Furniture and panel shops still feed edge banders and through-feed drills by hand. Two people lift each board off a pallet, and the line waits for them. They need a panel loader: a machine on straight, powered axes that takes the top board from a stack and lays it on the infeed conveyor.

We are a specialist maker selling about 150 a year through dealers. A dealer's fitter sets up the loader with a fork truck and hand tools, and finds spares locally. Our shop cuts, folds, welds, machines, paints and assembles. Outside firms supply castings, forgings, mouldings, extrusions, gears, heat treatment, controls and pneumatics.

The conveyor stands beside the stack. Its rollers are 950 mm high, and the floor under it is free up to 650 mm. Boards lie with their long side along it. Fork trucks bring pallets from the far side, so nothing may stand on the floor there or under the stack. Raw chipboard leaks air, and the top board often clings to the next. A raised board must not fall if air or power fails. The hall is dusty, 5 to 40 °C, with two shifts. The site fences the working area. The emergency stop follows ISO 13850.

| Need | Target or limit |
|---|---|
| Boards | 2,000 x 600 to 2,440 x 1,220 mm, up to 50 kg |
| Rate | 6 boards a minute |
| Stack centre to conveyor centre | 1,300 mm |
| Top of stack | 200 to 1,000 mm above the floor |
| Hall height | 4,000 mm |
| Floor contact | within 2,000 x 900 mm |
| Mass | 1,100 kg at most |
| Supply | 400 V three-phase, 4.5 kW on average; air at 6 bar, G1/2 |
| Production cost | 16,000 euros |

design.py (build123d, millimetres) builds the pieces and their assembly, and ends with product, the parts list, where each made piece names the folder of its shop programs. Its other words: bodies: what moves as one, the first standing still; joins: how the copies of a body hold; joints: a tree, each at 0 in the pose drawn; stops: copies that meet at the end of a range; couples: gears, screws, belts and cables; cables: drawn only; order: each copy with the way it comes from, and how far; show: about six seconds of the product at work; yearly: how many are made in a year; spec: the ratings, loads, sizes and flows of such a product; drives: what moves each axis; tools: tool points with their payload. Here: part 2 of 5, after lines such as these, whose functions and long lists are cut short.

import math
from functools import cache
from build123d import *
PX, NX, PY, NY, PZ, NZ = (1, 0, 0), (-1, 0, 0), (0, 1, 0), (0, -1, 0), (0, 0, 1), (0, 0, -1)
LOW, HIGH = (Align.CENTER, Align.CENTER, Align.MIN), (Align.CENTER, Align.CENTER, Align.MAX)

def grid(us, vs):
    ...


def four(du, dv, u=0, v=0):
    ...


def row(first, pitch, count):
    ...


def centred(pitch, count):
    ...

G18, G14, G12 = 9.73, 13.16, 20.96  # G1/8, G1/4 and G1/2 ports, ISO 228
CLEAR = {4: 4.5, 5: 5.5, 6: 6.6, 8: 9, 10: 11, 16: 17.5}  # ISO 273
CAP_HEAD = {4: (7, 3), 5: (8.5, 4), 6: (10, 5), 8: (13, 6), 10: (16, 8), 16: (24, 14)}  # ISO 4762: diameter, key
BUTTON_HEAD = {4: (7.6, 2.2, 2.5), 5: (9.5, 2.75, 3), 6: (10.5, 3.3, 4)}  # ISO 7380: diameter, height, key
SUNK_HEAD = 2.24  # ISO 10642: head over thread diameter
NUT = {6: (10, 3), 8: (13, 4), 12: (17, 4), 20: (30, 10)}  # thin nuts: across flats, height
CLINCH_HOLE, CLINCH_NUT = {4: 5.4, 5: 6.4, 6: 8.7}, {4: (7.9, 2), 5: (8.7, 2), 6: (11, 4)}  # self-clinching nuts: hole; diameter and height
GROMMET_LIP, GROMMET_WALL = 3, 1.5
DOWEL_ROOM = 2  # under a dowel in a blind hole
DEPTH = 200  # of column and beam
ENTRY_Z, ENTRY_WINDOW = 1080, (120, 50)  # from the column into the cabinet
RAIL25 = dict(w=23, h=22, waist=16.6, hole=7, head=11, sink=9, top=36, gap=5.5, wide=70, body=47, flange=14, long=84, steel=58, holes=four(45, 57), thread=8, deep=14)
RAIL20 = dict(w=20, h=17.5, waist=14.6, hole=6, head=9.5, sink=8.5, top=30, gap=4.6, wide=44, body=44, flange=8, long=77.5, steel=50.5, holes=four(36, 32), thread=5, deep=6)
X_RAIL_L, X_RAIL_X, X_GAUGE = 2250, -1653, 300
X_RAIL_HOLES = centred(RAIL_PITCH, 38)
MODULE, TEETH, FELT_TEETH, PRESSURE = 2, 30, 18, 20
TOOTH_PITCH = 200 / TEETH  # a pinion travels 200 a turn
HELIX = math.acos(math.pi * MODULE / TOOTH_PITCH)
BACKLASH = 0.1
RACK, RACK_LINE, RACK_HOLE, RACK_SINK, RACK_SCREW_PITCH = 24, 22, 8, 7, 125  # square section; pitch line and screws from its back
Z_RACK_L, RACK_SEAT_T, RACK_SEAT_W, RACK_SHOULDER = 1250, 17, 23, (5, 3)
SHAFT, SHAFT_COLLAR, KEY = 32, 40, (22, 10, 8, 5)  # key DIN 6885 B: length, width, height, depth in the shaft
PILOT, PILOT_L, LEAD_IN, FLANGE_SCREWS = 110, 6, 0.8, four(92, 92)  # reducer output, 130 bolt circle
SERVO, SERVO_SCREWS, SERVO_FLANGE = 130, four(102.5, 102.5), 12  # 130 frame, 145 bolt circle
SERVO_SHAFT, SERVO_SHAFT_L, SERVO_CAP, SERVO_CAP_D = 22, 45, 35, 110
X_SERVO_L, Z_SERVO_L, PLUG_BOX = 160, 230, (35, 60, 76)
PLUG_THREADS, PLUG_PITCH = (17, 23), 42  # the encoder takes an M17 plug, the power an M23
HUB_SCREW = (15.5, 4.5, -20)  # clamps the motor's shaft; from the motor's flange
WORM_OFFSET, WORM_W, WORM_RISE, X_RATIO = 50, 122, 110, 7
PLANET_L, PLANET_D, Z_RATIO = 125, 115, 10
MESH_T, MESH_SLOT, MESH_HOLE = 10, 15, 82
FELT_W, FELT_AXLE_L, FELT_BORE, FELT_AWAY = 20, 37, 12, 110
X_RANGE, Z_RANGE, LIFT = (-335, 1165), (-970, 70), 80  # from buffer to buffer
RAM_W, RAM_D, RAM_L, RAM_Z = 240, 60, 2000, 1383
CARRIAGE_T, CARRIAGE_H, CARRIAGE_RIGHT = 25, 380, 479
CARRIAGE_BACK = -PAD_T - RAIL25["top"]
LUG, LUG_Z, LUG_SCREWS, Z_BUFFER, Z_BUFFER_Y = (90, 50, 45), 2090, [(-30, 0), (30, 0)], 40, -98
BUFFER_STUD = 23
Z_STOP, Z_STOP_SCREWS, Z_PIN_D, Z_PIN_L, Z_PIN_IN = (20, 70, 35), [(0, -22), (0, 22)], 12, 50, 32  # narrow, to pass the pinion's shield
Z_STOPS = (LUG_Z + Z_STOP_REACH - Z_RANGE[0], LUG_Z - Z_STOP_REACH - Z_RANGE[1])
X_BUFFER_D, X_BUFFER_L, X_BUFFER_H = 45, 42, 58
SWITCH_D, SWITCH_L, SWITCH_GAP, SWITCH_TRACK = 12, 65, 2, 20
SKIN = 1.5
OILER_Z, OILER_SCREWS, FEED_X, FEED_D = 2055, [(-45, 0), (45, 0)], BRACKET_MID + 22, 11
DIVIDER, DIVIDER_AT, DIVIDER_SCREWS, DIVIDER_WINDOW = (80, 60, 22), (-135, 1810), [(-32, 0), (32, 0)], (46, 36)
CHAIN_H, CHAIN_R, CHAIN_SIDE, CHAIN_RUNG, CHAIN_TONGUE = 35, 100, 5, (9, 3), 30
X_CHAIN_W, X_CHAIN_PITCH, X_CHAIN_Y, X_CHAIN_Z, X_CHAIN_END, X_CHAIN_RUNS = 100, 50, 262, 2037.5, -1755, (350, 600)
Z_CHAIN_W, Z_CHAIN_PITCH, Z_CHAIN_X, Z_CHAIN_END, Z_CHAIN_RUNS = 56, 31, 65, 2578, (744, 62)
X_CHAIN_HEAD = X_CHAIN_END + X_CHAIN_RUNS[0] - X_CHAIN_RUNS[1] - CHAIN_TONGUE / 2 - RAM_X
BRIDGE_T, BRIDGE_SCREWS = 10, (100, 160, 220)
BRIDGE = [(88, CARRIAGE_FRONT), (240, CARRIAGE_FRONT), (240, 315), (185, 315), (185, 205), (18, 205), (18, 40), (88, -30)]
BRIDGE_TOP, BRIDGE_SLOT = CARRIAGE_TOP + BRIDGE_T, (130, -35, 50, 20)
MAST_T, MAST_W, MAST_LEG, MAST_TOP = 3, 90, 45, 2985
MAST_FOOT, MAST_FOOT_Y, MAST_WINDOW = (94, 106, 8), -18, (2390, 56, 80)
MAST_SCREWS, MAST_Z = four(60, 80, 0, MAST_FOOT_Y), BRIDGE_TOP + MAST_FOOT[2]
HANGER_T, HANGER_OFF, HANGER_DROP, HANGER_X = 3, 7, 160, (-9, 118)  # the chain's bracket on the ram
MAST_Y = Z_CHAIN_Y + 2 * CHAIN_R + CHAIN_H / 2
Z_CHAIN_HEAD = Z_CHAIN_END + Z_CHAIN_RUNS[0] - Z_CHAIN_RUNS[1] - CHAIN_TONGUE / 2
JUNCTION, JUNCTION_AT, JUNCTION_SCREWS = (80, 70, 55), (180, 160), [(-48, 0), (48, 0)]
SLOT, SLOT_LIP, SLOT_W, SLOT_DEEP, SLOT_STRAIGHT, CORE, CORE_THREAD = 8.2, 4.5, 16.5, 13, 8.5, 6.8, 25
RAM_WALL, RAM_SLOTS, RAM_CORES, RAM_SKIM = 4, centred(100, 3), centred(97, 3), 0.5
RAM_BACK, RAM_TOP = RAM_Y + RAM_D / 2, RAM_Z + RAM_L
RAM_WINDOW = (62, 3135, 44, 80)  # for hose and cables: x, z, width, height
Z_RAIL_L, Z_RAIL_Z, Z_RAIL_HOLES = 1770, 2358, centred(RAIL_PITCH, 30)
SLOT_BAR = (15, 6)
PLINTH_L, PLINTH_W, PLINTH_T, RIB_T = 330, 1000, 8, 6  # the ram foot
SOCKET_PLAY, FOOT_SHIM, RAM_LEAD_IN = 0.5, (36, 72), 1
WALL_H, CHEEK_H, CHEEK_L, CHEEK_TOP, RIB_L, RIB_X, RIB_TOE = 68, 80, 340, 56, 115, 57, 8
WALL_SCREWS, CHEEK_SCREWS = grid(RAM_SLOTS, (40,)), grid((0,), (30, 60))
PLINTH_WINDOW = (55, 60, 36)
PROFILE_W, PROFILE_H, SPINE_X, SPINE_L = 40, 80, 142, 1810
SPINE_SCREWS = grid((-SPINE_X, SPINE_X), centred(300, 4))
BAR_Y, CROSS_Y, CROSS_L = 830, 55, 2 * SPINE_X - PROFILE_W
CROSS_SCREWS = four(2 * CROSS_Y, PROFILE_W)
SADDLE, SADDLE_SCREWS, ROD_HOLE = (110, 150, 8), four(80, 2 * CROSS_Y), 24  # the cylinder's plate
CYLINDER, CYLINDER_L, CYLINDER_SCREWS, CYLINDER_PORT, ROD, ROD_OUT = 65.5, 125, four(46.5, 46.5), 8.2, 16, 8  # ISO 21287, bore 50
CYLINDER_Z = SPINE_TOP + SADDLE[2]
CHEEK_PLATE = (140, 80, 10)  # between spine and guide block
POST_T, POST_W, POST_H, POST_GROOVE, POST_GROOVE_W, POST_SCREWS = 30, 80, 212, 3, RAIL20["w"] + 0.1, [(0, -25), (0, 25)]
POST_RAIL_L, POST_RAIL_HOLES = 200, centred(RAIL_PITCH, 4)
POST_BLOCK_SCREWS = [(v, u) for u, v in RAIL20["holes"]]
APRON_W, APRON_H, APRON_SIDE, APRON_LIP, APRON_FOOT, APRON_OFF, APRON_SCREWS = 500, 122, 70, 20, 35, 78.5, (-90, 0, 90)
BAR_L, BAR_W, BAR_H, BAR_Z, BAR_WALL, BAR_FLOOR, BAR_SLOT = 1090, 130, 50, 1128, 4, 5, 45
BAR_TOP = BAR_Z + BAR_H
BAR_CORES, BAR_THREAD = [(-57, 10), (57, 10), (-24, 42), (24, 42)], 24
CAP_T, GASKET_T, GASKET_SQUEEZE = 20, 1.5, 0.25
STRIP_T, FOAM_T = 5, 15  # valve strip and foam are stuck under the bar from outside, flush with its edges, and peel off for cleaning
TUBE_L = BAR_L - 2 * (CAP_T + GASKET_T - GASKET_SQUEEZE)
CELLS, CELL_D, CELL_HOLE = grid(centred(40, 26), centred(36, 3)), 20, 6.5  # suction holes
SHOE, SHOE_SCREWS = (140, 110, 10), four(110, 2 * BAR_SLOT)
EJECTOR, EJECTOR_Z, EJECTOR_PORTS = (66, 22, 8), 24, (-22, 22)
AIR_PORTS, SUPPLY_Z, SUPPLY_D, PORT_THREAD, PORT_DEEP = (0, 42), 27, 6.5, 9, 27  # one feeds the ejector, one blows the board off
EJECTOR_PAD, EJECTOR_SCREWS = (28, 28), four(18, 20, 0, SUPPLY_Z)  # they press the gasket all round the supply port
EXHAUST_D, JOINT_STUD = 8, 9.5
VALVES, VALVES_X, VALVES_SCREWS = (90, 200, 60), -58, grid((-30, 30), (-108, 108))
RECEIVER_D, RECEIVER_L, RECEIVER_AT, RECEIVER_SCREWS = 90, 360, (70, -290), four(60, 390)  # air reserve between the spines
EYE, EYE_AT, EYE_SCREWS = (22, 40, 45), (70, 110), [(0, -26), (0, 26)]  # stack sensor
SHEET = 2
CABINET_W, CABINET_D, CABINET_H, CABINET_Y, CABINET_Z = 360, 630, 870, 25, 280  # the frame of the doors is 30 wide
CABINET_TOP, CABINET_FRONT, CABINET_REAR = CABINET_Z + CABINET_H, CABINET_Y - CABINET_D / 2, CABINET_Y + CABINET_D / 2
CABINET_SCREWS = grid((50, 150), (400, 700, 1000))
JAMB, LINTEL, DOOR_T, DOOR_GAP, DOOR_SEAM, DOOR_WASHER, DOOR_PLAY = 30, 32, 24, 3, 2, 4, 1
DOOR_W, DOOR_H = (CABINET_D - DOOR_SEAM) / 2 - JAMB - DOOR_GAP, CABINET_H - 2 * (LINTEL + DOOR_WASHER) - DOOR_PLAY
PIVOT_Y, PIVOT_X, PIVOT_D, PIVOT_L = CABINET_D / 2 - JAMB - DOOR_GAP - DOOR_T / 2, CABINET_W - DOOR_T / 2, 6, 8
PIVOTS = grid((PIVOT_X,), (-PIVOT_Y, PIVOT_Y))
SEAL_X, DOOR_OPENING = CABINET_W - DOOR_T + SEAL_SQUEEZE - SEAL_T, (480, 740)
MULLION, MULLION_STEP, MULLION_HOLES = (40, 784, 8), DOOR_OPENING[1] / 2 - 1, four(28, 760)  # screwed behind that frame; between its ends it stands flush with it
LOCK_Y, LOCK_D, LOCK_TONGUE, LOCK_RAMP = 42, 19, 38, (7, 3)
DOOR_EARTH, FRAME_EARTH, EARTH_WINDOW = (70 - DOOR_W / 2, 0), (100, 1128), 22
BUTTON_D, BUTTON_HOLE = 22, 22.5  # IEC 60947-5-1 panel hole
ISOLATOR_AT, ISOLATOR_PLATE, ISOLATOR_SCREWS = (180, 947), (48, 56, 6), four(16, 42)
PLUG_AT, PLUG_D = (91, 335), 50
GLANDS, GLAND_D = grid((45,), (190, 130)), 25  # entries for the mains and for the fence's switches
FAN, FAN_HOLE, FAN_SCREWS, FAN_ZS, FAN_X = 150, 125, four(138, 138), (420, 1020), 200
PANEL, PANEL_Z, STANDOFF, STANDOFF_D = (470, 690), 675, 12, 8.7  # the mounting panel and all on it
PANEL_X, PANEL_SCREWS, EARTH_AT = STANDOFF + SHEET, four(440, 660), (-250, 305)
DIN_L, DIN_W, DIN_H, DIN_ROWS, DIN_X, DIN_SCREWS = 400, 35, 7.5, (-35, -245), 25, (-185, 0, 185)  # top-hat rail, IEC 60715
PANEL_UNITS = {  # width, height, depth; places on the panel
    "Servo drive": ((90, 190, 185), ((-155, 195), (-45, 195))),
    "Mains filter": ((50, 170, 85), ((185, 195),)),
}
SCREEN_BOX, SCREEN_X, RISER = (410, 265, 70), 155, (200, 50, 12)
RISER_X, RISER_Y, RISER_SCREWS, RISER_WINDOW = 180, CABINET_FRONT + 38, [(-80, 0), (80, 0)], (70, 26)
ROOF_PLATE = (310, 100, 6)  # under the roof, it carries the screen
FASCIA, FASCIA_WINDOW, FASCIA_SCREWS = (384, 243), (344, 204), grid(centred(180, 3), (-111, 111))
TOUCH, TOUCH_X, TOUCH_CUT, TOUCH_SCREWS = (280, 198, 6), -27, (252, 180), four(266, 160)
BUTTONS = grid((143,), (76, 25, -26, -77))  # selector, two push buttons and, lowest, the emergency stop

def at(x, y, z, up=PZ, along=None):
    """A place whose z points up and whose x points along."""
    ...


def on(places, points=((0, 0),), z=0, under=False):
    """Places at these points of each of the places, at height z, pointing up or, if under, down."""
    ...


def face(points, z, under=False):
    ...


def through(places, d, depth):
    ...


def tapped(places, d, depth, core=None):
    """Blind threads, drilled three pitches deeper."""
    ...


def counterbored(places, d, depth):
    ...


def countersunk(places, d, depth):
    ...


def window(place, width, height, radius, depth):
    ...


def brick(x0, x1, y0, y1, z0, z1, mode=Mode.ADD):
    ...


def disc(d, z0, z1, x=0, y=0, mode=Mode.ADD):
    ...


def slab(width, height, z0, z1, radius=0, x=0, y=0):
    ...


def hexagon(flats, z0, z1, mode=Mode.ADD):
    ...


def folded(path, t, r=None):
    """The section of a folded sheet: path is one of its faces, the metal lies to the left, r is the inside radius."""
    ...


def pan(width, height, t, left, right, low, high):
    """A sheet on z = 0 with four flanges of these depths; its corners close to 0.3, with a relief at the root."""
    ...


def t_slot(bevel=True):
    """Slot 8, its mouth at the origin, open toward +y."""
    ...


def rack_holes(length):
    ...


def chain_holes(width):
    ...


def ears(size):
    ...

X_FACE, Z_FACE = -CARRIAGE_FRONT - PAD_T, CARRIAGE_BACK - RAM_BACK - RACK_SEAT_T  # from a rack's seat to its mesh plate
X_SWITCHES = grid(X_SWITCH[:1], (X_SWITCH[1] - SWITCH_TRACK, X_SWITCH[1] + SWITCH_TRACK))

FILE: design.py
@cache
def make_bridge():
    t = BRIDGE_T
    with BuildPart() as bridge:
        with BuildSketch() as outline:
            Polygon(*BRIDGE, align=None)
            fillet(outline.vertices(), 6)
        extrude(amount=t)
        through(face(grid(BRIDGE_SCREWS, (CARRIAGE_BACK - CARRIAGE_T / 2,)), t), CLEAR[8], t)
        through(face([(Z_CHAIN_X + u, MAST_Y + v) for u, v in MAST_SCREWS] + [(X_CHAIN_HEAD, X_CHAIN_Y + v) for v in chain_holes(X_CHAIN_W)], t), 6, t)
        through(on([Pos(*JUNCTION_AT)], JUNCTION_SCREWS, t), 5, t)
        through(face(X_SWITCHES, t), SWITCH_D, t)
        window(Pos(*BRIDGE_SLOT[:2], t), *BRIDGE_SLOT[2:], 8, t)
    return bridge.part


@cache
def make_chain_mast():
    t, w = MAST_T, MAST_W / 2
    with BuildPart() as mast:
        extrude(folded([(w, t - MAST_LEG), (w, t), (-w, t), (-w, t - MAST_LEG)], t), amount=MAST_TOP - MAST_Z)
        through([at(u, t, Z_CHAIN_END - CHAIN_TONGUE / 2 - MAST_Z, PY) for u in chain_holes(Z_CHAIN_W)], CLINCH_HOLE[6], t)
        window(at(0, t, MAST_WINDOW[0] - MAST_Z, PY), *MAST_WINDOW[1:], 12, t)
    return mast.part


@cache
def make_mast_foot():
    with BuildPart() as foot:
        slab(*MAST_FOOT[:2], 0, MAST_FOOT[2], 5, y=MAST_FOOT_Y)
        through(face(MAST_SCREWS, MAST_FOOT[2]), CLEAR[6], MAST_FOOT[2])
    return foot.part


# ==== Ram
def ram_section(width):
    """The extrusion: two voids between three ribs, three slots on each face and one on each side."""
    w, d, wall = RAM_W / 2, RAM_D / 2, RAM_WALL
    housing, waist = SLOT_W / 2 + wall, d - SLOT_DEEP - wall
    with BuildSketch() as section:
        RectangleRounded(width, RAM_D, 2)
        for side in (-1, 1):
            inner, outer = CORE / 2 + wall, RAM_CORES[2] - CORE / 2 - wall
            half = [(inner, waist), (housing, waist), (housing, d - wall), (RAM_SLOTS[2] - housing, d - wall), (RAM_SLOTS[2] - housing, waist), (outer, waist)]
            with Locations(Rot(0, 0, 90 - 90 * side)):
                Polygon(*[(x, -y) for x, y in half], *half[::-1], align=None, mode=Mode.SUBTRACT)
            with Locations(*grid((side * (w - 6),), (-19, 19))):
                RectangleRounded(4, 14, 1, mode=Mode.SUBTRACT)
            with Locations(*[Location((x, side * d), 90 - 90 * side) for x in RAM_SLOTS], Location((side * w, 0), -90 * side)):
                t_slot(False)
        with Locations(*grid(RAM_CORES, (0,))):
            Circle(CORE / 2, mode=Mode.SUBTRACT)
    return section.sketch


RAM_PINS = [at(0, RAM_D / 2, z - RAM_Z, PY) for z in Z_STOPS]


@cache
def make_ram():
    x, z, width, height = RAM_WINDOW
    with BuildPart() as ram:
        extrude(ram_section(RAM_W + 2 * RAM_SKIM), amount=RAM_L)
        for side in (-1, 1):  # the rails' seats are skimmed
            brick(side * RAM_W / 2, side * RAM_W, -RAM_D, RAM_D, 0, RAM_L, Mode.SUBTRACT)
        through(face(grid(RAM_CORES, (0,)), 0, True) + face(grid(RAM_CORES[1:], (0,)), RAM_L), 8, CORE_THREAD)
        window(at(x, RAM_D / 2, z - RAM_Z, PY), width, height, 12, RAM_WALL)
        through(RAM_PINS, Z_PIN_D, Z_PIN_IN + DOWEL_ROOM)
        with Locations(*[Pos(side * RAM_W / 2, 0) * Rot(0, 45, 0) for side in (-1, 1)]):  # lead-in for the foot
            Box(RAM_LEAD_IN * math.sqrt(2), RAM_D, RAM_LEAD_IN * math.sqrt(2), mode=Mode.SUBTRACT)
        with Locations(*[Pos(0, side * RAM_D / 2) * Rot(45, 0, 0) for side in (-1, 1)]):
            Box(RAM_W, RAM_LEAD_IN * math.sqrt(2), RAM_LEAD_IN * math.sqrt(2), mode=Mode.SUBTRACT)
    return ram.part


def slot_bar(length, holes):
    with BuildPart() as bar:
        Box(length, *SLOT_BAR, align=HIGH)
        through(face(grid(holes, (0,)), 0), 6, SLOT_BAR[1])
    return bar.part


@cache
def make_rail_slot_bar():
    return slot_bar(Z_RAIL_L, Z_RAIL_HOLES)


@cache
def make_rack_slot_bar():
    return slot_bar(Z_RACK_L, [s - Z_RACK_L / 2 for s in rack_holes(Z_RACK_L)])


@cache
def make_rack_seat():
    with BuildPart() as seat:
        brick(0, Z_RACK_L, -RACK_SHOULDER[0], RACK_SEAT_W - RACK_SHOULDER[0], -RACK_SEAT_T, 0)
        brick(0, Z_RACK_L, -RACK_SHOULDER[0], 0, 0, RACK_SHOULDER[1])
        through(face(grid(rack_holes(Z_RACK_L), (RACK_HOLE,)), 0), CLEAR[6], RACK_SEAT_T)
    return seat.part


@cache
def make_ram_stop():
    with BuildPart() as stop:
        Box(*Z_STOP, align=LOW)
        through(face(Z_STOP_SCREWS, Z_STOP[2]), CLEAR[8], Z_STOP[2])
        through(face([(0, 0)], 0, True), Z_PIN_D, Z_PIN_L - Z_PIN_IN + DOWEL_ROOM)
    return stop.part


@cache
def make_chain_hanger():
    t, back = HANGER_T, RAM_D / 2 + HANGER_OFF
    with BuildPart() as hanger:
        extrude(Plane.YZ.offset(HANGER_X[0]) * folded([(-RAM_D / 2, 0), (back, 0), (back, -HANGER_DROP)], t), amount=HANGER_X[1] - HANGER_X[0])
        through(face(grid(RAM_CORES[1:], (0,)), t), CLEAR[8], t)
        through([at(Z_CHAIN_X + u, back + t, Z_CHAIN_HEAD - RAM_TOP, PY) for u in chain_holes(Z_CHAIN_W)], CLINCH_HOLE[6], t)
    return hanger.part


@cache
def make_ram_sole():
    t = PLINTH_T
    with BuildPart() as sole:
        slab(PLINTH_L, PLINTH_W, 0, t, 8)
        through(face(SPINE_SCREWS, t), CLEAR[8], t)
        countersunk(face(grid(RAM_CORES, (0,)), 0, True), 8, t)
        through(on([Pos(VALVES_X, 0)], VALVES_SCREWS, t) + on([Pos(*RECEIVER_AT)], RECEIVER_SCREWS, t), 5, t)
        through(on([Pos(*EYE_AT)], EYE_SCREWS, t), 4, t)
        window(Pos(PLINTH_WINDOW[0], 0, t), *PLINTH_WINDOW[1:], 12, t)
    return sole.part


@cache
def make_foot_wall():
    with BuildPart() as wall:
        slab(RAM_W + 2 * SOCKET_PLAY, WALL_H, 0, RIB_T, y=WALL_H / 2)
        through(face(WALL_SCREWS, RIB_T), CLEAR[8], RIB_T)
    return wall.part


@cache
def make_foot_cheek():
    with BuildPart() as cheek:
        with BuildSketch():
            half = [(CHEEK_L / 2, 0), (CHEEK_L / 2, RIB_TOE), (CHEEK_TOP / 2, CHEEK_H)]
            Polygon(*half, *[(-x, y) for x, y in half[::-1]], align=None)
        extrude(amount=RIB_T)
        through(face(CHEEK_SCREWS, RIB_T), CLEAR[8], RIB_T)
    return cheek.part


@cache
def make_foot_rib():
    with BuildPart() as rib:
        with BuildSketch():
            Polygon((RIB_TOE, 0), (RIB_L, 0), (RIB_L, RIB_TOE), (RIB_TOE, WALL_H - 2), (0, WALL_H - 2), (0, RIB_TOE), align=None)
        extrude(amount=RIB_T)
    return rib.part


@cache
def make_foot_shim():
    """It slides down over the screws before they are tightened."""
    with BuildPart() as shim:
        with BuildSketch():
            RectangleRounded(*FOOT_SHIM, 2, align=(Align.CENTER, Align.MIN))
            SlotCenterToCenter(2 * CHEEK_SCREWS[-1][1], CLEAR[8], rotation=90, mode=Mode.SUBTRACT)
        extrude(amount=SOCKET_PLAY)
    return shim.part


# ==== Gripper
def profile_section():
    """Profile 40 x 80 with six slots and two cores for M8."""
    w, h = PROFILE_W / 2, PROFILE_H / 2
    with BuildSketch() as section:
        RectangleRounded(PROFILE_W, PROFILE_H, 3)
        with Locations(*[Location((side * w, v), -90 * side) for side in (-1, 1) for v in (-w, w)], Location((0, h)), Location((0, -h), 180)):
            t_slot()
        with Locations((0, -w), (0, w)):
            Circle(CORE / 2, mode=Mode.SUBTRACT)
        half = [(17, -9), (17, 9), (10, 9), (5, 13.5)]
        Polygon((5, -13.5), (10, -9), *half, (-5, 13.5), (-10, 9), (-17, 9), (-17, -9), (-10, -9), (-5, -13.5), align=None, mode=Mode.SUBTRACT)
        with Locations(*four(PROFILE_W - 11.5, PROFILE_H - 11.5)):
            RectangleRounded(6, 6, 1, mode=Mode.SUBTRACT)
    return section.sketch


SPINE_HOLES = [(end * BAR_Y + u, v) for end in (-1, 1) for u, v in CROSS_SCREWS]


@cache
def make_spine():
    with BuildPart() as spine:
        extrude(profile_section(), amount=SPINE_L / 2, both=True)
        through([at(PROFILE_W / 2, v, s, PX) for s, v in SPINE_HOLES], SLOT, PROFILE_W)
    return spine.part


@cache
def make_cross_profile():
    cores = grid((0,), (-PROFILE_W / 2, PROFILE_W / 2))
    with BuildPart() as cross:
        extrude(profile_section(), amount=CROSS_L / 2, both=True)
        through(face(cores, CROSS_L / 2) + face(cores, -CROSS_L / 2, True), 8, CORE_THREAD)
    return cross.part


@cache
def make_cylinder_plate():
    t = SADDLE[2]
    with BuildPart() as plate:
        slab(*SADDLE[:2], 0, t, 5)
        through(face(SADDLE_SCREWS + CYLINDER_SCREWS, t), CLEAR[8], t)
        through(face([(0, 0)], t), ROD_HOLE, t)
    return plate.part


@cache
def make_block_plate():
    t = CHEEK_PLATE[2]
    with BuildPart() as plate:
        Box(*CHEEK_PLATE, align=LOW)
        through(face(CROSS_SCREWS, t), CLEAR[8], t)
        counterbored(face(POST_BLOCK_SCREWS, 0, True), 5, t)
    return plate.part


@cache
def make_post():
    """x runs up the post, z toward the spine; the rail lies in a shallow groove."""
    with BuildPart() as post:
        brick(0, POST_H, -POST_W / 2, POST_W / 2, POST_GROOVE - POST_T, POST_GROOVE)
        brick(0, POST_H, -POST_GROOVE_W / 2, POST_GROOVE_W / 2, 0, POST_GROOVE, Mode.SUBTRACT)
        tapped(face(grid([POST_H - POST_RAIL_L / 2 + s for s in POST_RAIL_HOLES], (0,)), 0), 5, 14)
        tapped([at(0, v, POST_GROOVE - POST_T / 2, NX) for _, v in POST_SCREWS], 8, 22)
    return post.part


@cache
def make_shoe():
    """Under each post, and under the floating joint."""
    t = SHOE[2]
    with BuildPart() as shoe:
        slab(*SHOE[:2], 0, t, 5)
        countersunk(face(SHOE_SCREWS, t), 6, t)
        countersunk(face(POST_SCREWS, 0, True), 8, t)
        through(face([(0, 0)], t), 10, t)
    return shoe.part


@cache
def make_end_cover():
    with BuildPart() as cover:
        pan(APRON_W, APRON_H, SKIN, APRON_SIDE, APRON_SIDE, APRON_LIP, APRON_FOOT)
        through([at(u, APRON_H / 2, APRON_OFF - CROSS_Y, PY) for u in APRON_SCREWS], CLEAR[6], SKIN)
    return cover.part


def bar_section():
    """The vacuum bar's extrusion: one chamber, two slots on top, four cores for the caps' screws."""
    w, under = BAR_W / 2 - BAR_WALL, BAR_H - SLOT_DEEP - 3
    with BuildSketch() as section:
        RectangleRounded(BAR_W, BAR_H, 2, align=(Align.CENTER, Align.MIN))
        half = [(w, BAR_FLOOR), (w, under + 4), (BAR_SLOT + 9, under + 4), (BAR_SLOT + 5, under), (BAR_SLOT - 5, under), (BAR_SLOT - 11.5, under + 6.5), (BAR_SLOT - 11.5, BAR_H - BAR_WALL)]
        Polygon(*half, *[(-x, y) for x, y in half[::-1]], align=None, mode=Mode.SUBTRACT)
        with Locations(*BAR_CORES):
            RectangleRounded(12, 12, 3)
            Circle(2.5, mode=Mode.SUBTRACT)
        with Locations((-BAR_SLOT, BAR_H), (BAR_SLOT, BAR_H)):
            t_slot()
        with Locations((-BAR_W / 2, BAR_H / 2), (BAR_W / 2, BAR_H / 2)):
            Circle(1.2, mode=Mode.SUBTRACT)
    return section.sketch


@cache
def make_vacuum_bar():
    with BuildPart() as bar:
        extrude(Plane.YZ * bar_section(), amount=TUBE_L / 2, both=True)
        through(face(CELLS, 0, True), CELL_HOLE, BAR_FLOOR)
        through([at(end * TUBE_L / 2, y, z, (end, 0, 0)) for end in (-1, 1) for y, z in BAR_CORES], 6, BAR_THREAD)
    return bar.part


CAP_PORTS = [at(u, BAR_H, CAP_T / 2, PY) for u in AIR_PORTS]


def end_cap(supply):
    with BuildPart() as cap:
        slab(BAR_W, BAR_H, 0, CAP_T, 2, y=BAR_H / 2)
        counterbored(face(BAR_CORES, CAP_T), 6, CAP_T)
        if supply:  # both ports turn inward, one into the ejector and one into the chamber; the air leaves by the two silencers
            through(face(grid(EJECTOR_PORTS, (EJECTOR_Z,)), CAP_T), G14, CAP_T)
            through(CAP_PORTS, G18, PORT_THREAD)
            through(CAP_PORTS, 8.8, PORT_DEEP)
            through(face(grid(AIR_PORTS, (SUPPLY_Z,)), 0, True), SUPPLY_D, CAP_T / 2)
            tapped(face(EJECTOR_SCREWS, 0, True), 4, 10)
    return cap.part


@cache
def make_supply_cap():
    return end_cap(True)


@cache
def make_blind_cap():
    return end_cap(False)


@cache
def make_gasket():
    """It seals the cap to the bar, and the ejector's three ports to the cap."""
    with BuildPart() as gasket:
        slab(BAR_W, BAR_H, 0, GASKET_T, 2, y=BAR_H / 2)
        through(face(BAR_CORES + grid(AIR_PORTS, (SUPPLY_Z,)), GASKET_T), CLEAR[6], GASKET_T)
        through(face(grid(EJECTOR_PORTS, (EJECTOR_Z,)), GASKET_T), EXHAUST_D + 1, GASKET_T)
        through(face(EJECTOR_SCREWS, GASKET_T), CLEAR[4], GASKET_T)
    return gasket.part


@cache
def make_foam():
    with BuildPart() as foam:
        with BuildSketch():
            RectangleRounded(BAR_L, BAR_W, 3)
            with Locations(*CELLS):
                Circle(CELL_D / 2, mode=Mode.SUBTRACT)
        extrude(amount=FOAM_T)
    return foam.part


# ==== Cabinet and screen housing
@cache
def make_cabinet_shell():
    w, front, rear = CABINET_W, CABINET_FRONT, CABINET_REAR
    with BuildPart() as shell:
        extrude(Pos(0, 0, CABINET_Z) * folded([(w, rear - JAMB), (w, rear), (0, rear), (0, front), (w, front), (w, front + JAMB)], SHEET), amount=CABINET_H)
        wall = at(SHEET, 0, 0, PX)
        through(on([wall], CABINET_SCREWS), CLEAR[8], SHEET)
        through(on([wall * Pos(CABINET_Y, PANEL_Z)], PANEL_SCREWS), STANDOFF_D, SHEET)
        through(on([wall], [EARTH_AT]), 6, SHEET)
        through(on([wall], [FRAME_EARTH]), EARTH_WINDOW, SHEET)
        window(wall * Pos(DEPTH / 2, ENTRY_Z), *ENTRY_WINDOW, 20, SHEET)
        through(on([at(0, front, 0, NY)], [ISOLATOR_AT]), BUTTON_HOLE, SHEET)
        through(on([at(0, front, 0, NY) * Pos(*ISOLATOR_AT)], ISOLATOR_SCREWS), CLEAR[4], SHEET)
        through(on([at(0, front, 0, NY)], [PLUG_AT]), PLUG_D, SHEET)
        for z in FAN_ZS:
            window(at(FAN_X, rear, z, PY), FAN_HOLE, FAN_HOLE, 12, SHEET)
            through(on([at(FAN_X, rear, z, PY)], FAN_SCREWS), CLINCH_HOLE[4], SHEET)
    return shell.part

def cabinet_lid(top):
    """Its outside lies on z = 0; the edge at the doors is folded twice and carries their pivots."""
    t, w, d, opening = SHEET, CABINET_W, CABINET_D / 2 - SHEET, CABINET_D / 2 - JAMB - 0.5
    with BuildPart() as lid:
        slab(w - 2 * t, 2 * d, 0, t, t, x=w / 2)
        brick(w - 3 * t, w, -opening - t, opening + t, 0, t, Mode.SUBTRACT)
        extrude(Plane.XZ * folded([(w / 2, 0), (w, 0), (w, LINTEL), (w - DOOR_T + t, LINTEL)], t), amount=opening, both=True)
        through(face(PIVOTS, LINTEL), CLINCH_HOLE[5], t)
        if top:
            riser = Pos(RISER_X, CABINET_Y - RISER_Y, t)  # the top lid lies upside down
            through(on([riser], RISER_SCREWS), CLEAR[6], t)
            window(riser, *RISER_WINDOW, 10, t)
        else:
            through(face([(x, y - CABINET_Y) for x, y in GLANDS], t), GLAND_D + 0.5, t)
    return lid.part


@cache
def make_cabinet_roof():
    return cabinet_lid(True)


@cache
def make_cabinet_floor():
    return cabinet_lid(False)


@cache
def make_roof_plate():
    """Its origin lies under the riser's middle; its front edge meets the shell."""
    length, width, t = ROOF_PLATE
    with BuildPart() as plate:
        slab(length, width, 0, t, 5, 2 * SHEET + length / 2 - RISER_X, CABINET_FRONT + SHEET + width / 2 - RISER_Y)
        through(face(RISER_SCREWS, t), CLEAR[6], t)
        window(Pos(0, 0, t), *RISER_WINDOW, 10, t)
    return plate.part


@cache
def make_door_frame():
    with BuildPart() as frame:
        slab(CABINET_D - 2 * SHEET, CABINET_H - 2 * SHEET, -SHEET, 0)
        window(Location(), *DOOR_OPENING, 5, SHEET)
        through(face(MULLION_HOLES, 0), CLEAR[5], SHEET)
    return frame.part


@cache
def make_mullion():
    width, length, t = MULLION
    with BuildPart() as mullion:
        Box(*MULLION, align=HIGH)
        for end in (-1, 1):
            brick(-width / 2, width / 2, end * MULLION_STEP, end * length / 2, -SHEET, 0, Mode.SUBTRACT)
        through(face(MULLION_HOLES, 0), 5, t)
    return mullion.part


DOOR_LOCK = (DOOR_W + DOOR_SEAM) / 2 - LOCK_Y


@cache
def make_door():
    """One piece for both leaves: the pivots lie toward -x, the lock toward +x."""
    # Its corners are welded shut when the rib goes in; the beads aren't drawn
    with BuildPart() as door:
        pan(DOOR_W, DOOR_H, SHEET, DOOR_T, DOOR_T, DOOR_T, DOOR_T)
        through([at((DOOR_T - DOOR_W) / 2, end * DOOR_H / 2, DOOR_T / 2, (0, end, 0)) for end in (-1, 1)], PIVOT_D + 0.2, SHEET)
        through(face([(DOOR_LOCK, 0)], SHEET), LOCK_D + 0.3, SHEET)
        through(face([DOOR_EARTH], SHEET), 6, SHEET)
    return door.part


@cache
def make_door_rib():
    """It stands on edge in the door's pan; its ends follow the bends."""
    with BuildPart() as rib:
        with BuildSketch() as outline:
            Rectangle(DOOR_H - 2 * SHEET - 0.4, DOOR_T - SHEET, align=(Align.CENTER, Align.MIN))
            fillet(outline.vertices().group_by(Axis.Y)[0], SHEET)
        extrude(amount=SHEET / 2, both=True)
    return rib.part


DIN_PLACES, RAIL_SCREWS = [Pos(DIN_X, v) for v in DIN_ROWS], grid([DIN_X + u for u in DIN_SCREWS], DIN_ROWS)
UNIT_SCREWS = [(u + du, v + dv) for size, places in PANEL_UNITS.values() for u, v in places for du, dv in ears(size)]


@cache
def make_mounting_panel():
    with BuildPart() as panel:
        slab(*PANEL, 0, SHEET, 5)
        through(face(PANEL_SCREWS, SHEET), CLEAR[6], SHEET)
        through(face(UNIT_SCREWS + RAIL_SCREWS, SHEET), CLINCH_HOLE[5], SHEET)
    return panel.part


@cache
def make_screen_housing():
    """x runs to the right, y down, z to the rear."""
    width, height, depth = SCREEN_BOX
    with BuildPart() as housing:
        pan(width, height, SHEET, depth, depth, depth, depth)
        window(Pos(0, 0, SHEET), *FASCIA_WINDOW, 5, SHEET)
        through(face(FASCIA_SCREWS, SHEET), CLINCH_HOLE[4], SHEET)
        window(at(RISER_X - SCREEN_X, height / 2, RISER_Y - CABINET_FRONT, PY), *RISER_WINDOW, 10, SHEET)
    return housing.part


@cache
def make_screen_back():
    with BuildPart() as back:
        slab(SCREEN_BOX[0] - 2 * SHEET, SCREEN_BOX[1] - 2 * SHEET, 0, SHEET)
    return back.part


@cache
def make_screen_riser():
    with BuildPart() as riser:
        slab(*RISER[:2], 0, RISER[2], 5)
        through(face(RISER_SCREWS, RISER[2]), 6, RISER[2])
        window(Pos(0, 0, RISER[2]), *RISER_WINDOW, 10, RISER[2])
    return riser.part


@cache
def make_fascia():
    with BuildPart() as fascia:
        slab(*FASCIA, 0, SHEET, 6)
        window(Pos(TOUCH_X, 0, SHEET), *TOUCH_CUT, 2, SHEET)
        through(face(FASCIA_SCREWS, SHEET) + on([Pos(TOUCH_X, 0)], TOUCH_SCREWS, SHEET), CLEAR[4], SHEET)
        through(face(BUTTONS, SHEET), BUTTON_HOLE, SHEET)
    return fascia.part


# ==== Standard parts
@cache
def cap_screw(d, length):
    head, key = CAP_HEAD[d]
    with BuildPart() as screw:
        with BuildSketch(Plane.XZ):
            Polygon((0, -length), (d / 2 - 0.5, -length), (d / 2, 0.5 - length), (d / 2, 0), (head / 2, 0), (head / 2, 0.9 * d), (head / 2 - 0.08 * d, d), (0, d), align=None)
        revolve()
        hexagon(key, 0.45 * d, d, Mode.SUBTRACT)
    return screw.part


@cache
def button_screw(d, length):
    head, high, key = BUTTON_HEAD[d]
    with BuildPart() as screw:
        with BuildSketch(Plane.XZ):
            with BuildLine():
                Polyline((0.45 * d, high), (0, high), (0, -length), (d / 2 - 0.5, -length), (d / 2, 0.5 - length), (d / 2, 0), (head / 2, 0), (head / 2, 0.15 * high))
                RadiusArc((head / 2, 0.15 * high), (0.45 * d, high), -head / 2)
            make_face()
        revolve()
        hexagon(key, 0.25 * high, high, Mode.SUBTRACT)
    return screw.part


@cache
def sunk_screw(d, length):
    r = SUNK_HEAD * d / 2
    with BuildPart() as screw:
        with BuildSketch(Plane.XZ):
            Polygon((0, -length), (d / 2 - 0.5, -length), (d / 2, 0.5 - length), (d / 2, d / 2 - r), (r, 0), (0, 0), align=None)
        revolve()
        hexagon(round(0.65 * d), -0.44 * d, 0, Mode.SUBTRACT)
    return screw.part


@cache
def hex_bolt(d, length):
    with BuildPart() as bolt:
        hexagon(NUT[d][0], 0, {6: 4, 20: 12.5}[d])
        disc(d, -length, 0)
    return bolt.part


@cache
def thin_nut(d, flats=None, height=None):
    with BuildPart() as nut:
        hexagon(flats or NUT[d][0], 0, height or NUT[d][1])
        Hole(d / 2)
    return nut.part


@cache
def ring(bore, outside, height):
    with BuildPart() as sleeve:
        disc(outside, 0, height)
        Hole(bore / 2)
    return sleeve.part


@cache
def dowel(d, length):
    with BuildPart() as pin:
        disc(d, 0, length)
        chamfer(pin.edges().filter_by(GeomType.CIRCLE), 0.1 * d)
    return pin.part


@cache
def slot_nut(d):
    """For slot 8: its shoulders lie on z = 0, the slot runs along x."""
    with BuildPart() as nut:
        with BuildSketch(Plane.YZ):
            half = [(4.35, -6.4), (6.75, -4), (6.75, 0), (3.9, 0), (3.9, 1.2)]
            Polygon(*half, *[(-x, y) for x, y in half[::-1]], align=None)
        extrude(amount=11, both=True)
        Hole(d / 2)
    return nut.part


@cache
def clinch_nut(d):
    with BuildPart() as nut:
        disc(CLINCH_HOLE[d], -0.9, 0)
        disc(CLINCH_NUT[d][0], 0, CLINCH_NUT[d][1])
        Hole(d / 2)
    return nut.part


@cache
def grommet(width, height, radius, wall):
    """Rubber round the edge of an opening in a wall from z = 0 to -wall."""
    def ring_of(grow):
        with BuildSketch(mode=Mode.PRIVATE) as outline:
            Circle(radius + grow) if width == height == 2 * radius else RectangleRounded(width + 2 * grow, height + 2 * grow, radius + grow)
        return outline.sketch

    with BuildPart() as edge:
        extrude(ring_of(0), amount=-wall)
        extrude(ring_of(GROMMET_LIP), amount=GROMMET_WALL)
        extrude(Pos(0, 0, -wall) * ring_of(GROMMET_LIP / 3), amount=-GROMMET_WALL)
        extrude(ring_of(-GROMMET_WALL), amount=2 * wall + GROMMET_WALL, both=True, mode=Mode.SUBTRACT)
    return edge.part


@cache
def make_key():
    with BuildPart() as key:
        with BuildSketch(at(0, SHAFT / 2 - KEY[3], KEY[0] / 2 + 0.1, PY, PZ)):
            Rectangle(*KEY[:2])
        extrude(amount=KEY[2])
    return key.part


@cache
def make_pivot_screw():
    with BuildPart() as screw:  # shoulder screw ISO 7379; the shoulder ends on z = 0
        disc(5, -6, 0)
        disc(PIVOT_D, 0, PIVOT_L)
        disc(10, PIVOT_L, PIVOT_L + 4.5)
        hexagon(3, PIVOT_L + 2, PIVOT_L + 4.5, Mode.SUBTRACT)
    return screw.part


# ==== Guides and gearing
def rail_section(size, play=0):
    w, n, h = size["w"] / 2 + play, size["waist"] / 2 + play, size["h"]
    half = [(w, -play), (w, 0.45 * h), (n, 0.58 * h), (n, 0.68 * h), (w, 0.8 * h), (w, 0.95 * h + play), (w - 0.05 * h, h + play)]
    with BuildSketch(Plane.YZ) as section:
        Polygon(*half, *[(-x, y) for x, y in half[::-1]], align=None)
    return section.sketch


def rail(size, length, holes):
    with BuildPart() as bar:
        extrude(rail_section(size), amount=length / 2, both=True)
        with Locations(*face(grid(holes, (0,)), size["h"])):
            CounterBoreHole(size["hole"] / 2, size["head"] / 2, size["sink"], size["h"])
    return bar.part


def guide_block(size):
    with BuildPart() as block:
        slab(size["steel"], size["body"], size["gap"], size["top"])
        slab(size["steel"], size["wide"], size["top"] - size["flange"], size["top"])
        slab(size["long"], size["body"] - 1.5, size["gap"], size["top"] - 1.5)  # end caps with their wipers
        extrude(rail_section(size, 0.15), amount=size["long"], both=True, mode=Mode.SUBTRACT)
        through(face(size["holes"], size["top"]), size["thread"], size["deep"])
    return block.part


@cache
def make_x_rail():
    return rail(RAIL25, X_RAIL_L, X_RAIL_HOLES)


@cache
def make_z_rail():
    return rail(RAIL25, Z_RAIL_L, Z_RAIL_HOLES)


@cache
def make_post_rail():
    return rail(RAIL20, POST_RAIL_L, POST_RAIL_HOLES)


@cache
def make_block_25():
    return guide_block(RAIL25)


@cache
def make_block_20():
    return guide_block(RAIL20)


FLANK = math.atan(math.tan(math.radians(PRESSURE)) / math.cos(HELIX))  # pressure angle across the axis


@cache
def rack(length):
    """Its back lies on y = 0 and its seat on z = 0; half way up, a gap is centred on x = 0."""
    root, lean = RACK_LINE - 1.25 * MODULE, math.tan(HELIX)
    gap = [(side * (TOOTH_PITCH / 4 + (y - RACK_LINE) * math.tan(FLANK)), y) for side, y in ((1, RACK), (1, root), (-1, root), (-1, RACK))]
    teeth = [(k * TOOTH_PITCH + x - lean * RACK / 2, y) for k in range(int(length / TOOTH_PITCH) + 3, -4, -1) for x, y in gap]
    with BuildPart() as bar:
        with BuildSketch():
            Polygon((teeth[-1][0], 0), (teeth[0][0], 0), *teeth, align=None)
        extrude(amount=RACK / math.cos(HELIX), dir=(lean, 0, 1))
        brick(0, length, 0, RACK, 0, RACK, Mode.INTERSECT)
        with Locations(*face(grid(rack_holes(length), (RACK_HOLE,)), RACK)):
            CounterBoreHole(3.5, 5.5, RACK_SINK, RACK)
    return bar.part


def helical_gear(teeth, width, backlash):
    """Involute teeth; half way up, one of them points toward -y."""
    r = teeth * TOOTH_PITCH / 2 / math.pi
    base, twist = r * math.cos(FLANK), width * math.tan(HELIX) / r

    def flank(radius, side, k):
        roll = math.acos(min(base / radius, 1))
        half = (TOOTH_PITCH / 2 - backlash) / 2 / r + math.tan(FLANK) - FLANK - math.tan(roll) + roll
        angle = 2 * math.pi * k / teeth + side * half - math.pi / 2 - twist / 2
        return radius * math.cos(angle), radius * math.sin(angle)

    radii = [r + MODULE * f for f in (-1.25, -0.6, 0, 0.5, 1)]
    with BuildSketch() as section:
        with BuildLine():
            for k in range(teeth):
                for side in (-1, 1):
                    Spline(*[flank(radius, side, k) for radius in radii])
                Line(flank(radii[-1], -1, k), flank(radii[-1], 1, k))
                Line(flank(radii[0], 1, k), flank(radii[0], -1, k + 1))
        make_face()
    return Solid.extrude_linear_with_rotation(section.face(), (0, 0, 0), (0, 0, width), math.degrees(twist))


def meshed(along, r, lift=0):
    """The turn that puts a gear's tooth into the gap of its rack."""
    return Rot(0, 0, -math.degrees((along - lift * math.tan(HELIX)) % TOOTH_PITCH / r))


@cache
def make_pinion():
    with BuildPart() as pinion:
        add(helical_gear(TEETH, RACK, BACKLASH))
        Hole(SHAFT / 2)
        brick(-KEY[1] / 2, KEY[1] / 2, 0, SHAFT / 2 + KEY[2] - KEY[3] + 0.3, 0, RACK, Mode.SUBTRACT)
    return pinion.part


@cache
def make_felt_pinion():
    with BuildPart() as felt:
        add(helical_gear(FELT_TEETH, FELT_W, 3 * BACKLASH))
        Hole(FELT_BORE / 2 + 0.1)
    return felt.part


@cache
def make_felt_axle():
    with BuildPart() as axle:
        disc(8, -14, 0)
        hexagon(17, 0, FELT_AXLE_L - FELT_W - 4.3)
        disc(FELT_BORE, 0, FELT_AXLE_L)
        disc(18, FELT_AXLE_L - 3.7, FELT_AXLE_L)
    return axle.part


# ==== Motors and reducers
def servo_sockets(length, side):
    """Encoder and power socket on the terminal box."""
    return [at(SERVO / 2 + PLUG_BOX[0] / 2, side * PLUG_BOX[1] / 2, length - 40 + s, (0, side, 0)) for s in centred(PLUG_PITCH, 2)]


@cache
def servo_stator(length, side):
    """Its flange lies on z = 0, the shaft points to -z; the encoder sits under the round cap."""
    with BuildPart() as stator:
        slab(SERVO, SERVO, 0, SERVO_FLANGE, 8)
        disc(PILOT - 0.02, -5, 0)
        chamfer(stator.edges().group_by(Axis.Z)[0], LEAD_IN)
        with BuildSketch(Plane.XY.offset(SERVO_FLANGE)):
            Rectangle(SERVO, SERVO)
            with Locations(*four(SERVO, SERVO)):
                RectangleRounded(46, 46, 10, mode=Mode.SUBTRACT)
            with Locations(*four(SERVO, 54), *four(54, SERVO)):
                Rectangle(6, 6, mode=Mode.SUBTRACT)
        extrude(amount=length - SERVO_FLANGE)
        disc(SERVO_CAP_D, length, length + SERVO_CAP)
        chamfer(stator.edges().group_by(Axis.Z)[-1], 4)
        slab(PLUG_BOX[0] + 4, PLUG_BOX[1], length - 40 - PLUG_BOX[2] / 2, length - 40 + PLUG_BOX[2] / 2, 2, x=SERVO / 2 + PLUG_BOX[0] / 2 - 2)
        for socket, d in zip(servo_sockets(length, side), PLUG_THREADS):
            with Locations(socket):
                Cylinder(d / 2, 10, align=LOW)
        through(face(SERVO_SCREWS, SERVO_FLANGE), CLEAR[8], SERVO_FLANGE)
        for d, z0, z1 in servo_core(length):
            disc(d + 0.2 + 0.8 * (d > 30), z0 - 0.5, z1 + 0.5, mode=Mode.SUBTRACT)
    return stator.part


def servo_core(length):
    """Shaft, magnet stack, encoder disc and, in the longer motor, the brake disc."""
    braked = length > X_SERVO_L
    return [(25, -4.8, length + 12), (68, 28, length - 28 - 25 * braked), (44, length + 12, length + 16), *[(92, length - 34, length - 26)] * braked]


@cache
def servo_rotor(length):
    with BuildPart() as rotor:
        disc(SERVO_SHAFT, -SERVO_SHAFT_L, 0)
        chamfer(rotor.edges().group_by(Axis.Z)[0], 1)
        for d, z0, z1 in servo_core(length):
            disc(d, z0, z1)
    return rotor.part


@cache
def motor_plug(thread, entry):
    with BuildPart() as plug:
        disc(thread + 4, 0, 16)
        disc(thread - 1, 16, 36)
        disc(thread, 0, 10, mode=Mode.SUBTRACT)
        disc(entry, 30, 36, mode=Mode.SUBTRACT)
    return plug.part


def output_shaft(end):
    """The keyed end of a reducer's shaft; the pinion stands on z = 0."""
    disc(SHAFT, 0.5, RACK)
    disc(SHAFT_COLLAR, RACK, end)
    brick(-KEY[1] / 2, KEY[1] / 2, SHAFT / 2 - KEY[3], SHAFT, 0, KEY[0] + 0.1, Mode.SUBTRACT)
    disc(8, 0, 22, mode=Mode.SUBTRACT)


def input_hub(length, d):
    """The clamping hub for the motor's shaft, and the worm or sun behind it; the motor's flange lies on z = 0."""
    with BuildPart() as hub:
        disc(44, -53, -7)
        disc(d, -length, -53)
        disc(SERVO_SHAFT, -SERVO_SHAFT_L - 2, 0, mode=Mode.SUBTRACT)
        brick(0, 22, -1, 1, -30, 0, Mode.SUBTRACT)
        through([at(*HUB_SCREW, PY)], 5, 25)
        through([at(*HUB_SCREW, PY)], CLEAR[5], HUB_SCREW[1])
        through([at(*HUB_SCREW, NY)], 9, 20)
    return hub.part


def motor_seat(place):
    through([place], PILOT, 6)
    through([place], 45, 53.5)
    through(on([place], SERVO_SCREWS), 8, 16)
    through([place * at(*HUB_SCREW, NY)], 10, SERVO / 2)  # for the key that tightens the hub


WORM_MOTOR = at(WORM_OFFSET, -WORM_RISE, WORM_W / 2, NY, PX)
PLANET_MOTOR = at(0, 0, PLANET_L, PZ, PX)


@cache
def make_worm_housing():
    mid = WORM_W / 2
    with BuildPart() as housing:
        slab(124, 124, 0, WORM_W, 10)
        slab(90, 162, mid - 45, mid + 45, 8, x=WORM_OFFSET, y=-11)
        brick(WORM_OFFSET - SERVO / 2, WORM_OFFSET + SERVO / 2, -WORM_RISE, 18 - WORM_RISE, mid - SERVO / 2, mid + SERVO / 2)
        disc(PILOT - 0.04, -PILOT_L, 0)
        chamfer(housing.edges().group_by(Axis.Z)[0], LEAD_IN)
        disc(96, WORM_W, WORM_W + 4)
        disc(SHAFT_COLLAR + 0.2, -PILOT_L, WORM_W - 10, mode=Mode.SUBTRACT)
        disc(72, mid - 14, mid + 14, mode=Mode.SUBTRACT)
        through([WORM_MOTOR], 28.2, WORM_RISE + 56)
        motor_seat(WORM_MOTOR)
        through(face(FLANGE_SCREWS, 0, True), 8, 18)
    return housing.part


@cache
def make_worm_wheel():
    z = X_FACE + MESH_T
    with BuildPart() as shaft:
        output_shaft(z + WORM_W - 11)
        disc(71, z + WORM_W / 2 - 13.5, z + WORM_W / 2 + 13.5)
    return shaft.part


@cache
def make_worm():
    return input_hub(WORM_RISE + 55, 28)


@cache
def make_planet_housing():
    with BuildPart() as housing:
        slab(PLANET_D, PLANET_D, 0, 20, 4)
        disc(PLANET_D - 2, 20, PLANET_L - 25)
        slab(SERVO, SERVO, PLANET_L - 25, PLANET_L, 8)
        disc(PILOT - 0.04, -PILOT_L, 0)
        chamfer(housing.edges().group_by(Axis.Z)[0], LEAD_IN)
        disc(SHAFT_COLLAR + 0.2, -PILOT_L, 32, mode=Mode.SUBTRACT)
        disc(90, 31.5, 66.5, mode=Mode.SUBTRACT)
        disc(10.2, 60, PLANET_L, mode=Mode.SUBTRACT)
        motor_seat(PLANET_MOTOR)
        through(face(FLANGE_SCREWS, 0, True), 8, 20)
    return housing.part


@cache
def make_planet_carrier():
    z = Z_FACE + MESH_T
    with BuildPart() as shaft:
        output_shaft(z + 32)
        disc(88, z + 32, z + 42)
        with Locations((0, 0, z + 42)), PolarLocations(25, 3):
            Cylinder(19.5, 24, align=LOW)
    return shaft.part


@cache
def make_sun():
    return input_hub(PLANET_L - 44, 10)


# ==== Buffers, switches and chains
@cache
def make_x_buffer():
    r = X_BUFFER_D / 2
    with BuildPart() as buffer:
        with BuildSketch(Plane.XZ):
            with BuildLine():
                Polyline((5, X_BUFFER_L), (0, X_BUFFER_L), (0, -BUFFER_STUD), (4, -BUFFER_STUD), (4, 0), (r, 0), (r, 4))
                RadiusArc((r, 4), (5, X_BUFFER_L), -60)
            make_face()
        revolve()
    return buffer.part


@cache
def make_z_buffer():
    with BuildPart() as buffer:
        disc(Z_BUFFER, 0, Z_BUFFER)
        chamfer(buffer.edges().group_by(Axis.Z)[-1], 0.5)
        disc(8, -BUFFER_STUD, 0)
    return buffer.part


@cache
def make_proximity_switch():
    with BuildPart() as switch:  # it senses toward -z
        disc(SWITCH_D, 0, SWITCH_L)
        chamfer(switch.edges().filter_by(GeomType.CIRCLE), 0.6)
        disc(5, SWITCH_L - 4, SWITCH_L, mode=Mode.SUBTRACT)
    return switch.part


def chain(width, pitch, runs, first, last):
    """Stretches first to last of a cable chain: 0 the run from the fixed end, 1 the bend, 2 the run to the moving end."""
    a, b = runs
    r, h, turn = CHAIN_R, CHAIN_H / 2, round(math.pi * CHAIN_R / pitch)
    marks = [[Pos(s, 0) for s in row(0, pitch / 2, round(2 * a / pitch))],
             [Pos(a, r) * Rot(0, 0, 90 * k / turn) * Pos(0, -r) for k in range(2 * turn)],
             [Pos(a - s, 2 * r) * Rot(0, 0, 180) for s in row(0, pitch / 2, round(2 * b / pitch))]]
    marks = [m for stretch in marks[first:last + 1] for m in stretch]
    tongues = [(-CHAIN_TONGUE / 2, 0, -1)] * (first == 0) + [(a - b - CHAIN_TONGUE / 2, 2 * r, 1)] * (last == 2)
    with BuildPart() as links:
        with BuildSketch(Plane.XY.offset(-width / 2), Plane.XY.offset(width / 2 - CHAIN_SIDE)):
            if first == 0:
                with Locations(((a - CHAIN_TONGUE) / 2, 0)):
                    Rectangle(a + CHAIN_TONGUE, CHAIN_H)
            if first <= 1 <= last:
                with BuildLine():
                    CenterArc((a, r), r + h, -90, 180)
                    CenterArc((a, r), r - h, -90, 180)
                    Line((a, -h), (a, h))
                    Line((a, 2 * r - h), (a, 2 * r + h))
                make_face()
            if last == 2:
                with Locations((a - (b + CHAIN_TONGUE) / 2, 2 * r)):
                    Rectangle(b + CHAIN_TONGUE, CHAIN_H)
            with Locations(*[m * Pos(7, 0) for m in marks[::2]]):
                Circle(4, mode=Mode.SUBTRACT)  # the links' pins
        extrude(amount=CHAIN_SIDE)
        with Locations(*[m * Pos(0, side * (h - 0.5 - CHAIN_RUNG[1] / 2)) for m in marks[1::2] for side in (-1, 1)]):
            Box(*CHAIN_RUNG, width - 2 * CHAIN_SIDE)
        for x, y, side in tongues:
            brick(x - CHAIN_TONGUE / 2, x + CHAIN_TONGUE / 2, y + side * h, y + side * (h - CHAIN_RUNG[1]), -width / 2, width / 2)
            through([at(x, y + side * h, z, (0, side, 0)) for z in chain_holes(width)], CLEAR[6], CHAIN_RUNG[1])
    return links.part


def eared(size, screws, hole, radius=3):
    """A unit's case on z = 0, with a lug 4 thick for each screw."""
    slab(*size[:2], 0, size[2], radius)
    for u, v in screws:
        if abs(u) > size[0] / 2:
            brick(0, u + math.copysign(8, u), v - 9, v + 9, 0, 4)
        else:
            brick(u - 9, u + 9, 0, v + math.copysign(8, v), 0, 4)
    through(face(screws, 4), CLEAR[hole], 4)


def lid_line(size, z):
    """The seam between a case and its lid."""
    with BuildSketch(mode=Mode.PRIVATE) as seam:
        Rectangle(size[0] + 2, size[1] + 2)
        RectangleRounded(size[0] - 2, size[1] - 2, 2, mode=Mode.SUBTRACT)
    extrude(Pos(0, 0, z) * seam.sketch, amount=1, mode=Mode.SUBTRACT)


JUNCTION_Z, JUNCTION_FRONT, JUNCTION_REAR = 32, centred(18, 4), (-25, 10)  # sockets: height, and places along three sides


@cache
def make_junction_box():
    with BuildPart() as box:
        eared(JUNCTION, JUNCTION_SCREWS, 5)
        lid_line(JUNCTION, JUNCTION[2] - 10)
        through([at(u, -JUNCTION[1] / 2, JUNCTION_Z, NY) for u in JUNCTION_FRONT], 8, 8)
        through([at(JUNCTION_REAR[0], JUNCTION[1] / 2, JUNCTION_Z, PY), at(-JUNCTION[0] / 2, JUNCTION_REAR[1], JUNCTION_Z, NX)], 12, 8)
    return box.part


@cache
def make_lubricator():
    with BuildPart() as oiler:
        slab(110, 40, 0, 4, 4)
        brick(-20, 20, -15, 15, 4, 14)
        with Locations(at(0, 0, 45, PY)):
            Cylinder(35, 130)
            Cylinder(8, 160)
        through(face(OILER_SCREWS, 4), CLEAR[6], 4)
        through([at(0, -80, 45, NY)], 4.2, 10)
    return oiler.part


DIVIDER_PORTS = grid((-15, -5, 5, 15), (-10, 0, 10))


@cache
def make_grease_divider():
    with BuildPart() as divider:
        slab(*DIVIDER[:2], 0, DIVIDER[2], 3)
        with Locations(*[at(u, -DIVIDER[1] / 2, DIVIDER[2] / 2, NY) for u in (-10, 10, 30)]):
            Cylinder(6, 22, align=LOW)  # stroke indicator and test nipples
        through(face(DIVIDER_SCREWS, 0, True), 5, 10)
        through(face(DIVIDER_PORTS, 0, True), 4.2, 10)
    return divider.part


# ==== Air
REED_L = 28
REEDS = [(10, 2 * CYLINDER_PORT + REED_L / 2), (-10, CYLINDER_L - 2 * CYLINDER_PORT - REED_L / 2)]


@cache
def make_cylinder_body():
    """Its rod end stands on z = 0, the ports face +y; a reed switch for each end lies in the grooves toward -x."""
    cap, half = 2 * CYLINDER_PORT, CYLINDER / 2
    with BuildPart() as body:
        slab(CYLINDER, CYLINDER, 0, cap, 6.5)
        slab(CYLINDER - 0.6, CYLINDER - 0.6, cap, CYLINDER_L - cap, 6.5)
        slab(CYLINDER, CYLINDER, CYLINDER_L - cap, CYLINDER_L, 6.5)
        with Locations(*[Rot(0, 0, a) * Pos(half, v, CYLINDER_L / 2) for a in (0, 180, 270) for v in (-10, 10)]):
            Box(9, 5.2, CYLINDER_L - 2 * cap, mode=Mode.SUBTRACT)
        for v, z in REEDS:
            brick(-half, 4.5 - half, v - 2.6, v + 2.6, z - REED_L / 2, z + REED_L / 2)
        through(face(CYLINDER_SCREWS, 0, True) + face(CYLINDER_SCREWS, CYLINDER_L), 8, 16)
        through(face(CYLINDER_SCREWS, CYLINDER_L), CORE, CYLINDER_L)
        through([at(0, half, z, PY) for z in (CYLINDER_PORT, CYLINDER_L - CYLINDER_PORT)], G18, 7.5)
        disc(ROD + 0.2, 0, cap, mode=Mode.SUBTRACT)
        disc(50, cap, CYLINDER_L - cap, mode=Mode.SUBTRACT)
        disc(12, CYLINDER_L - 2, CYLINDER_L, mode=Mode.SUBTRACT)
    return body.part


@cache
def make_cylinder_rod():
    cap, tip = 2 * CYLINDER_PORT, -ROD_OUT - LIFT
    with BuildPart() as rod:
        disc(ROD, tip, cap)
        disc(49.8, cap, CYLINDER_L - cap - LIFT)
        with Locations((11.5, 0, tip), (-11.5, 0, tip)):
            Box(10, ROD, ROD_OUT - 1, align=LOW, mode=Mode.SUBTRACT)  # flats for a spanner
        disc(10, tip, tip + 16, mode=Mode.SUBTRACT)
    return rod.part


JOINT_L = CYLINDER_Z - ROD_OUT - LIFT - BAR_TOP - SHOE[2]


@cache
def make_floating_joint():
    with BuildPart() as joint:
        disc(46, 45, 92)
        chamfer(joint.edges().filter_by(GeomType.CIRCLE), 9)
        disc(10, -JOINT_STUD, JOINT_L + 14)
        disc(18, 0, 45)
        hexagon(30, 0, 24)
        hexagon(19, 92, JOINT_L)
    return joint.part


@cache
def make_push_in_fitting():
    with BuildPart() as fitting:
        disc(G18, -6, 0)
        hexagon(14, 0, 5)
        disc(13.8, 5, 18.5)
        disc(12, 18.5, 21)
        Hole(3)
        disc(8.2, 5, 21, mode=Mode.SUBTRACT)
    return fitting.part


ELBOW_H, ELBOW_L = 17, 22


@cache
def make_push_in_elbow():
    with BuildPart() as elbow:
        disc(G18, -6, 0)
        hexagon(14, 0, 5)
        disc(13, 5, ELBOW_H + 8)
        with Locations(at(0, 0, ELBOW_H, NX)):
            Cylinder(6.2, ELBOW_L, align=LOW)
        disc(6, -6, ELBOW_H + 2, mode=Mode.SUBTRACT)
        through([at(-ELBOW_L, 0, ELBOW_H, NX)], 8.2, 16)
        through([at(-ELBOW_L, 0, ELBOW_H, NX)], 5, ELBOW_L)
    return elbow.part


@cache
def make_silencer():
    with BuildPart() as silencer:
        disc(G14, -14, 0)
        disc(EXHAUST_D, -14, 0, mode=Mode.SUBTRACT)
        hexagon(EXHAUST_D + 0.1, -4, 0, Mode.SUBTRACT)
    return silencer.part


@cache
def make_ejector():
    """Its flange lies on the gasket, z = 0; two nozzle cartridges reach into the bar and draw through their side ports."""
    # A non-return flap behind each port shuts when the nozzle stops; the ports are drawn open
    with BuildPart() as ejector:
        slab(*EJECTOR[:2], -EJECTOR[2], 0, 3, y=EJECTOR_Z)
        slab(*EJECTOR_PAD, -EJECTOR[2], 0, 3, y=SUPPLY_Z)
        for u in EJECTOR_PORTS:
            disc(19, -110, 0, u, EJECTOR_Z)
        brick(*EJECTOR_PORTS, SUPPLY_Z - 5, SUPPLY_Z + 5, -108, 0)
        for u in EJECTOR_PORTS:
            disc(EXHAUST_D, -100, 0, u, EJECTOR_Z, Mode.SUBTRACT)
            through([at(u, EJECTOR_Z + 10, z, PY) for z in (-80, -55)], 6, 10)
        disc(SUPPLY_D, -100, 0, 0, SUPPLY_Z, Mode.SUBTRACT)
        brick(*EJECTOR_PORTS, SUPPLY_Z - 2, SUPPLY_Z + 1, -100, -96, Mode.SUBTRACT)
        through(face(EJECTOR_SCREWS, 0), CLEAR[4], EJECTOR[2])
    return ejector.part


@cache
def make_valve_strip():
    with BuildPart() as strip:
        slab(BAR_L, BAR_W, 0, STRIP_T, 3)
        through(face(CELLS, STRIP_T), 3, STRIP_T)
    return strip.part


SENSOR_H = 18


@cache
def make_vacuum_switch():
    with BuildPart() as switch:
        disc(G18, -6, 0)
        hexagon(14, 0, 6)
        disc(18, 6, 28)
        disc(3, -6, 5, mode=Mode.SUBTRACT)
        through([at(0, 9, SENSOR_H, PY)], 4.2, 5)
    return switch.part


VALVE_PORTS, VALVE_PORT_Z, VALVE_FEEDS = centred(14, 6), 40, (-8, 8, 80)
COIL_PORT_Z, RECEIVER_PORT = 52, -80  # the coils' cable comes in under the signal cable
GAUGE_Y, GAUGE_Z, GAUGE_LEAD = 45, 18, 72  # a vacuum switch reads each bar through its blow-off line
GAUGE_PORTS = [at(VALVES[0] / 2, side * GAUGE_Y, GAUGE_Z, PX, (0, 0, -side)) for side in (-1, 1)]
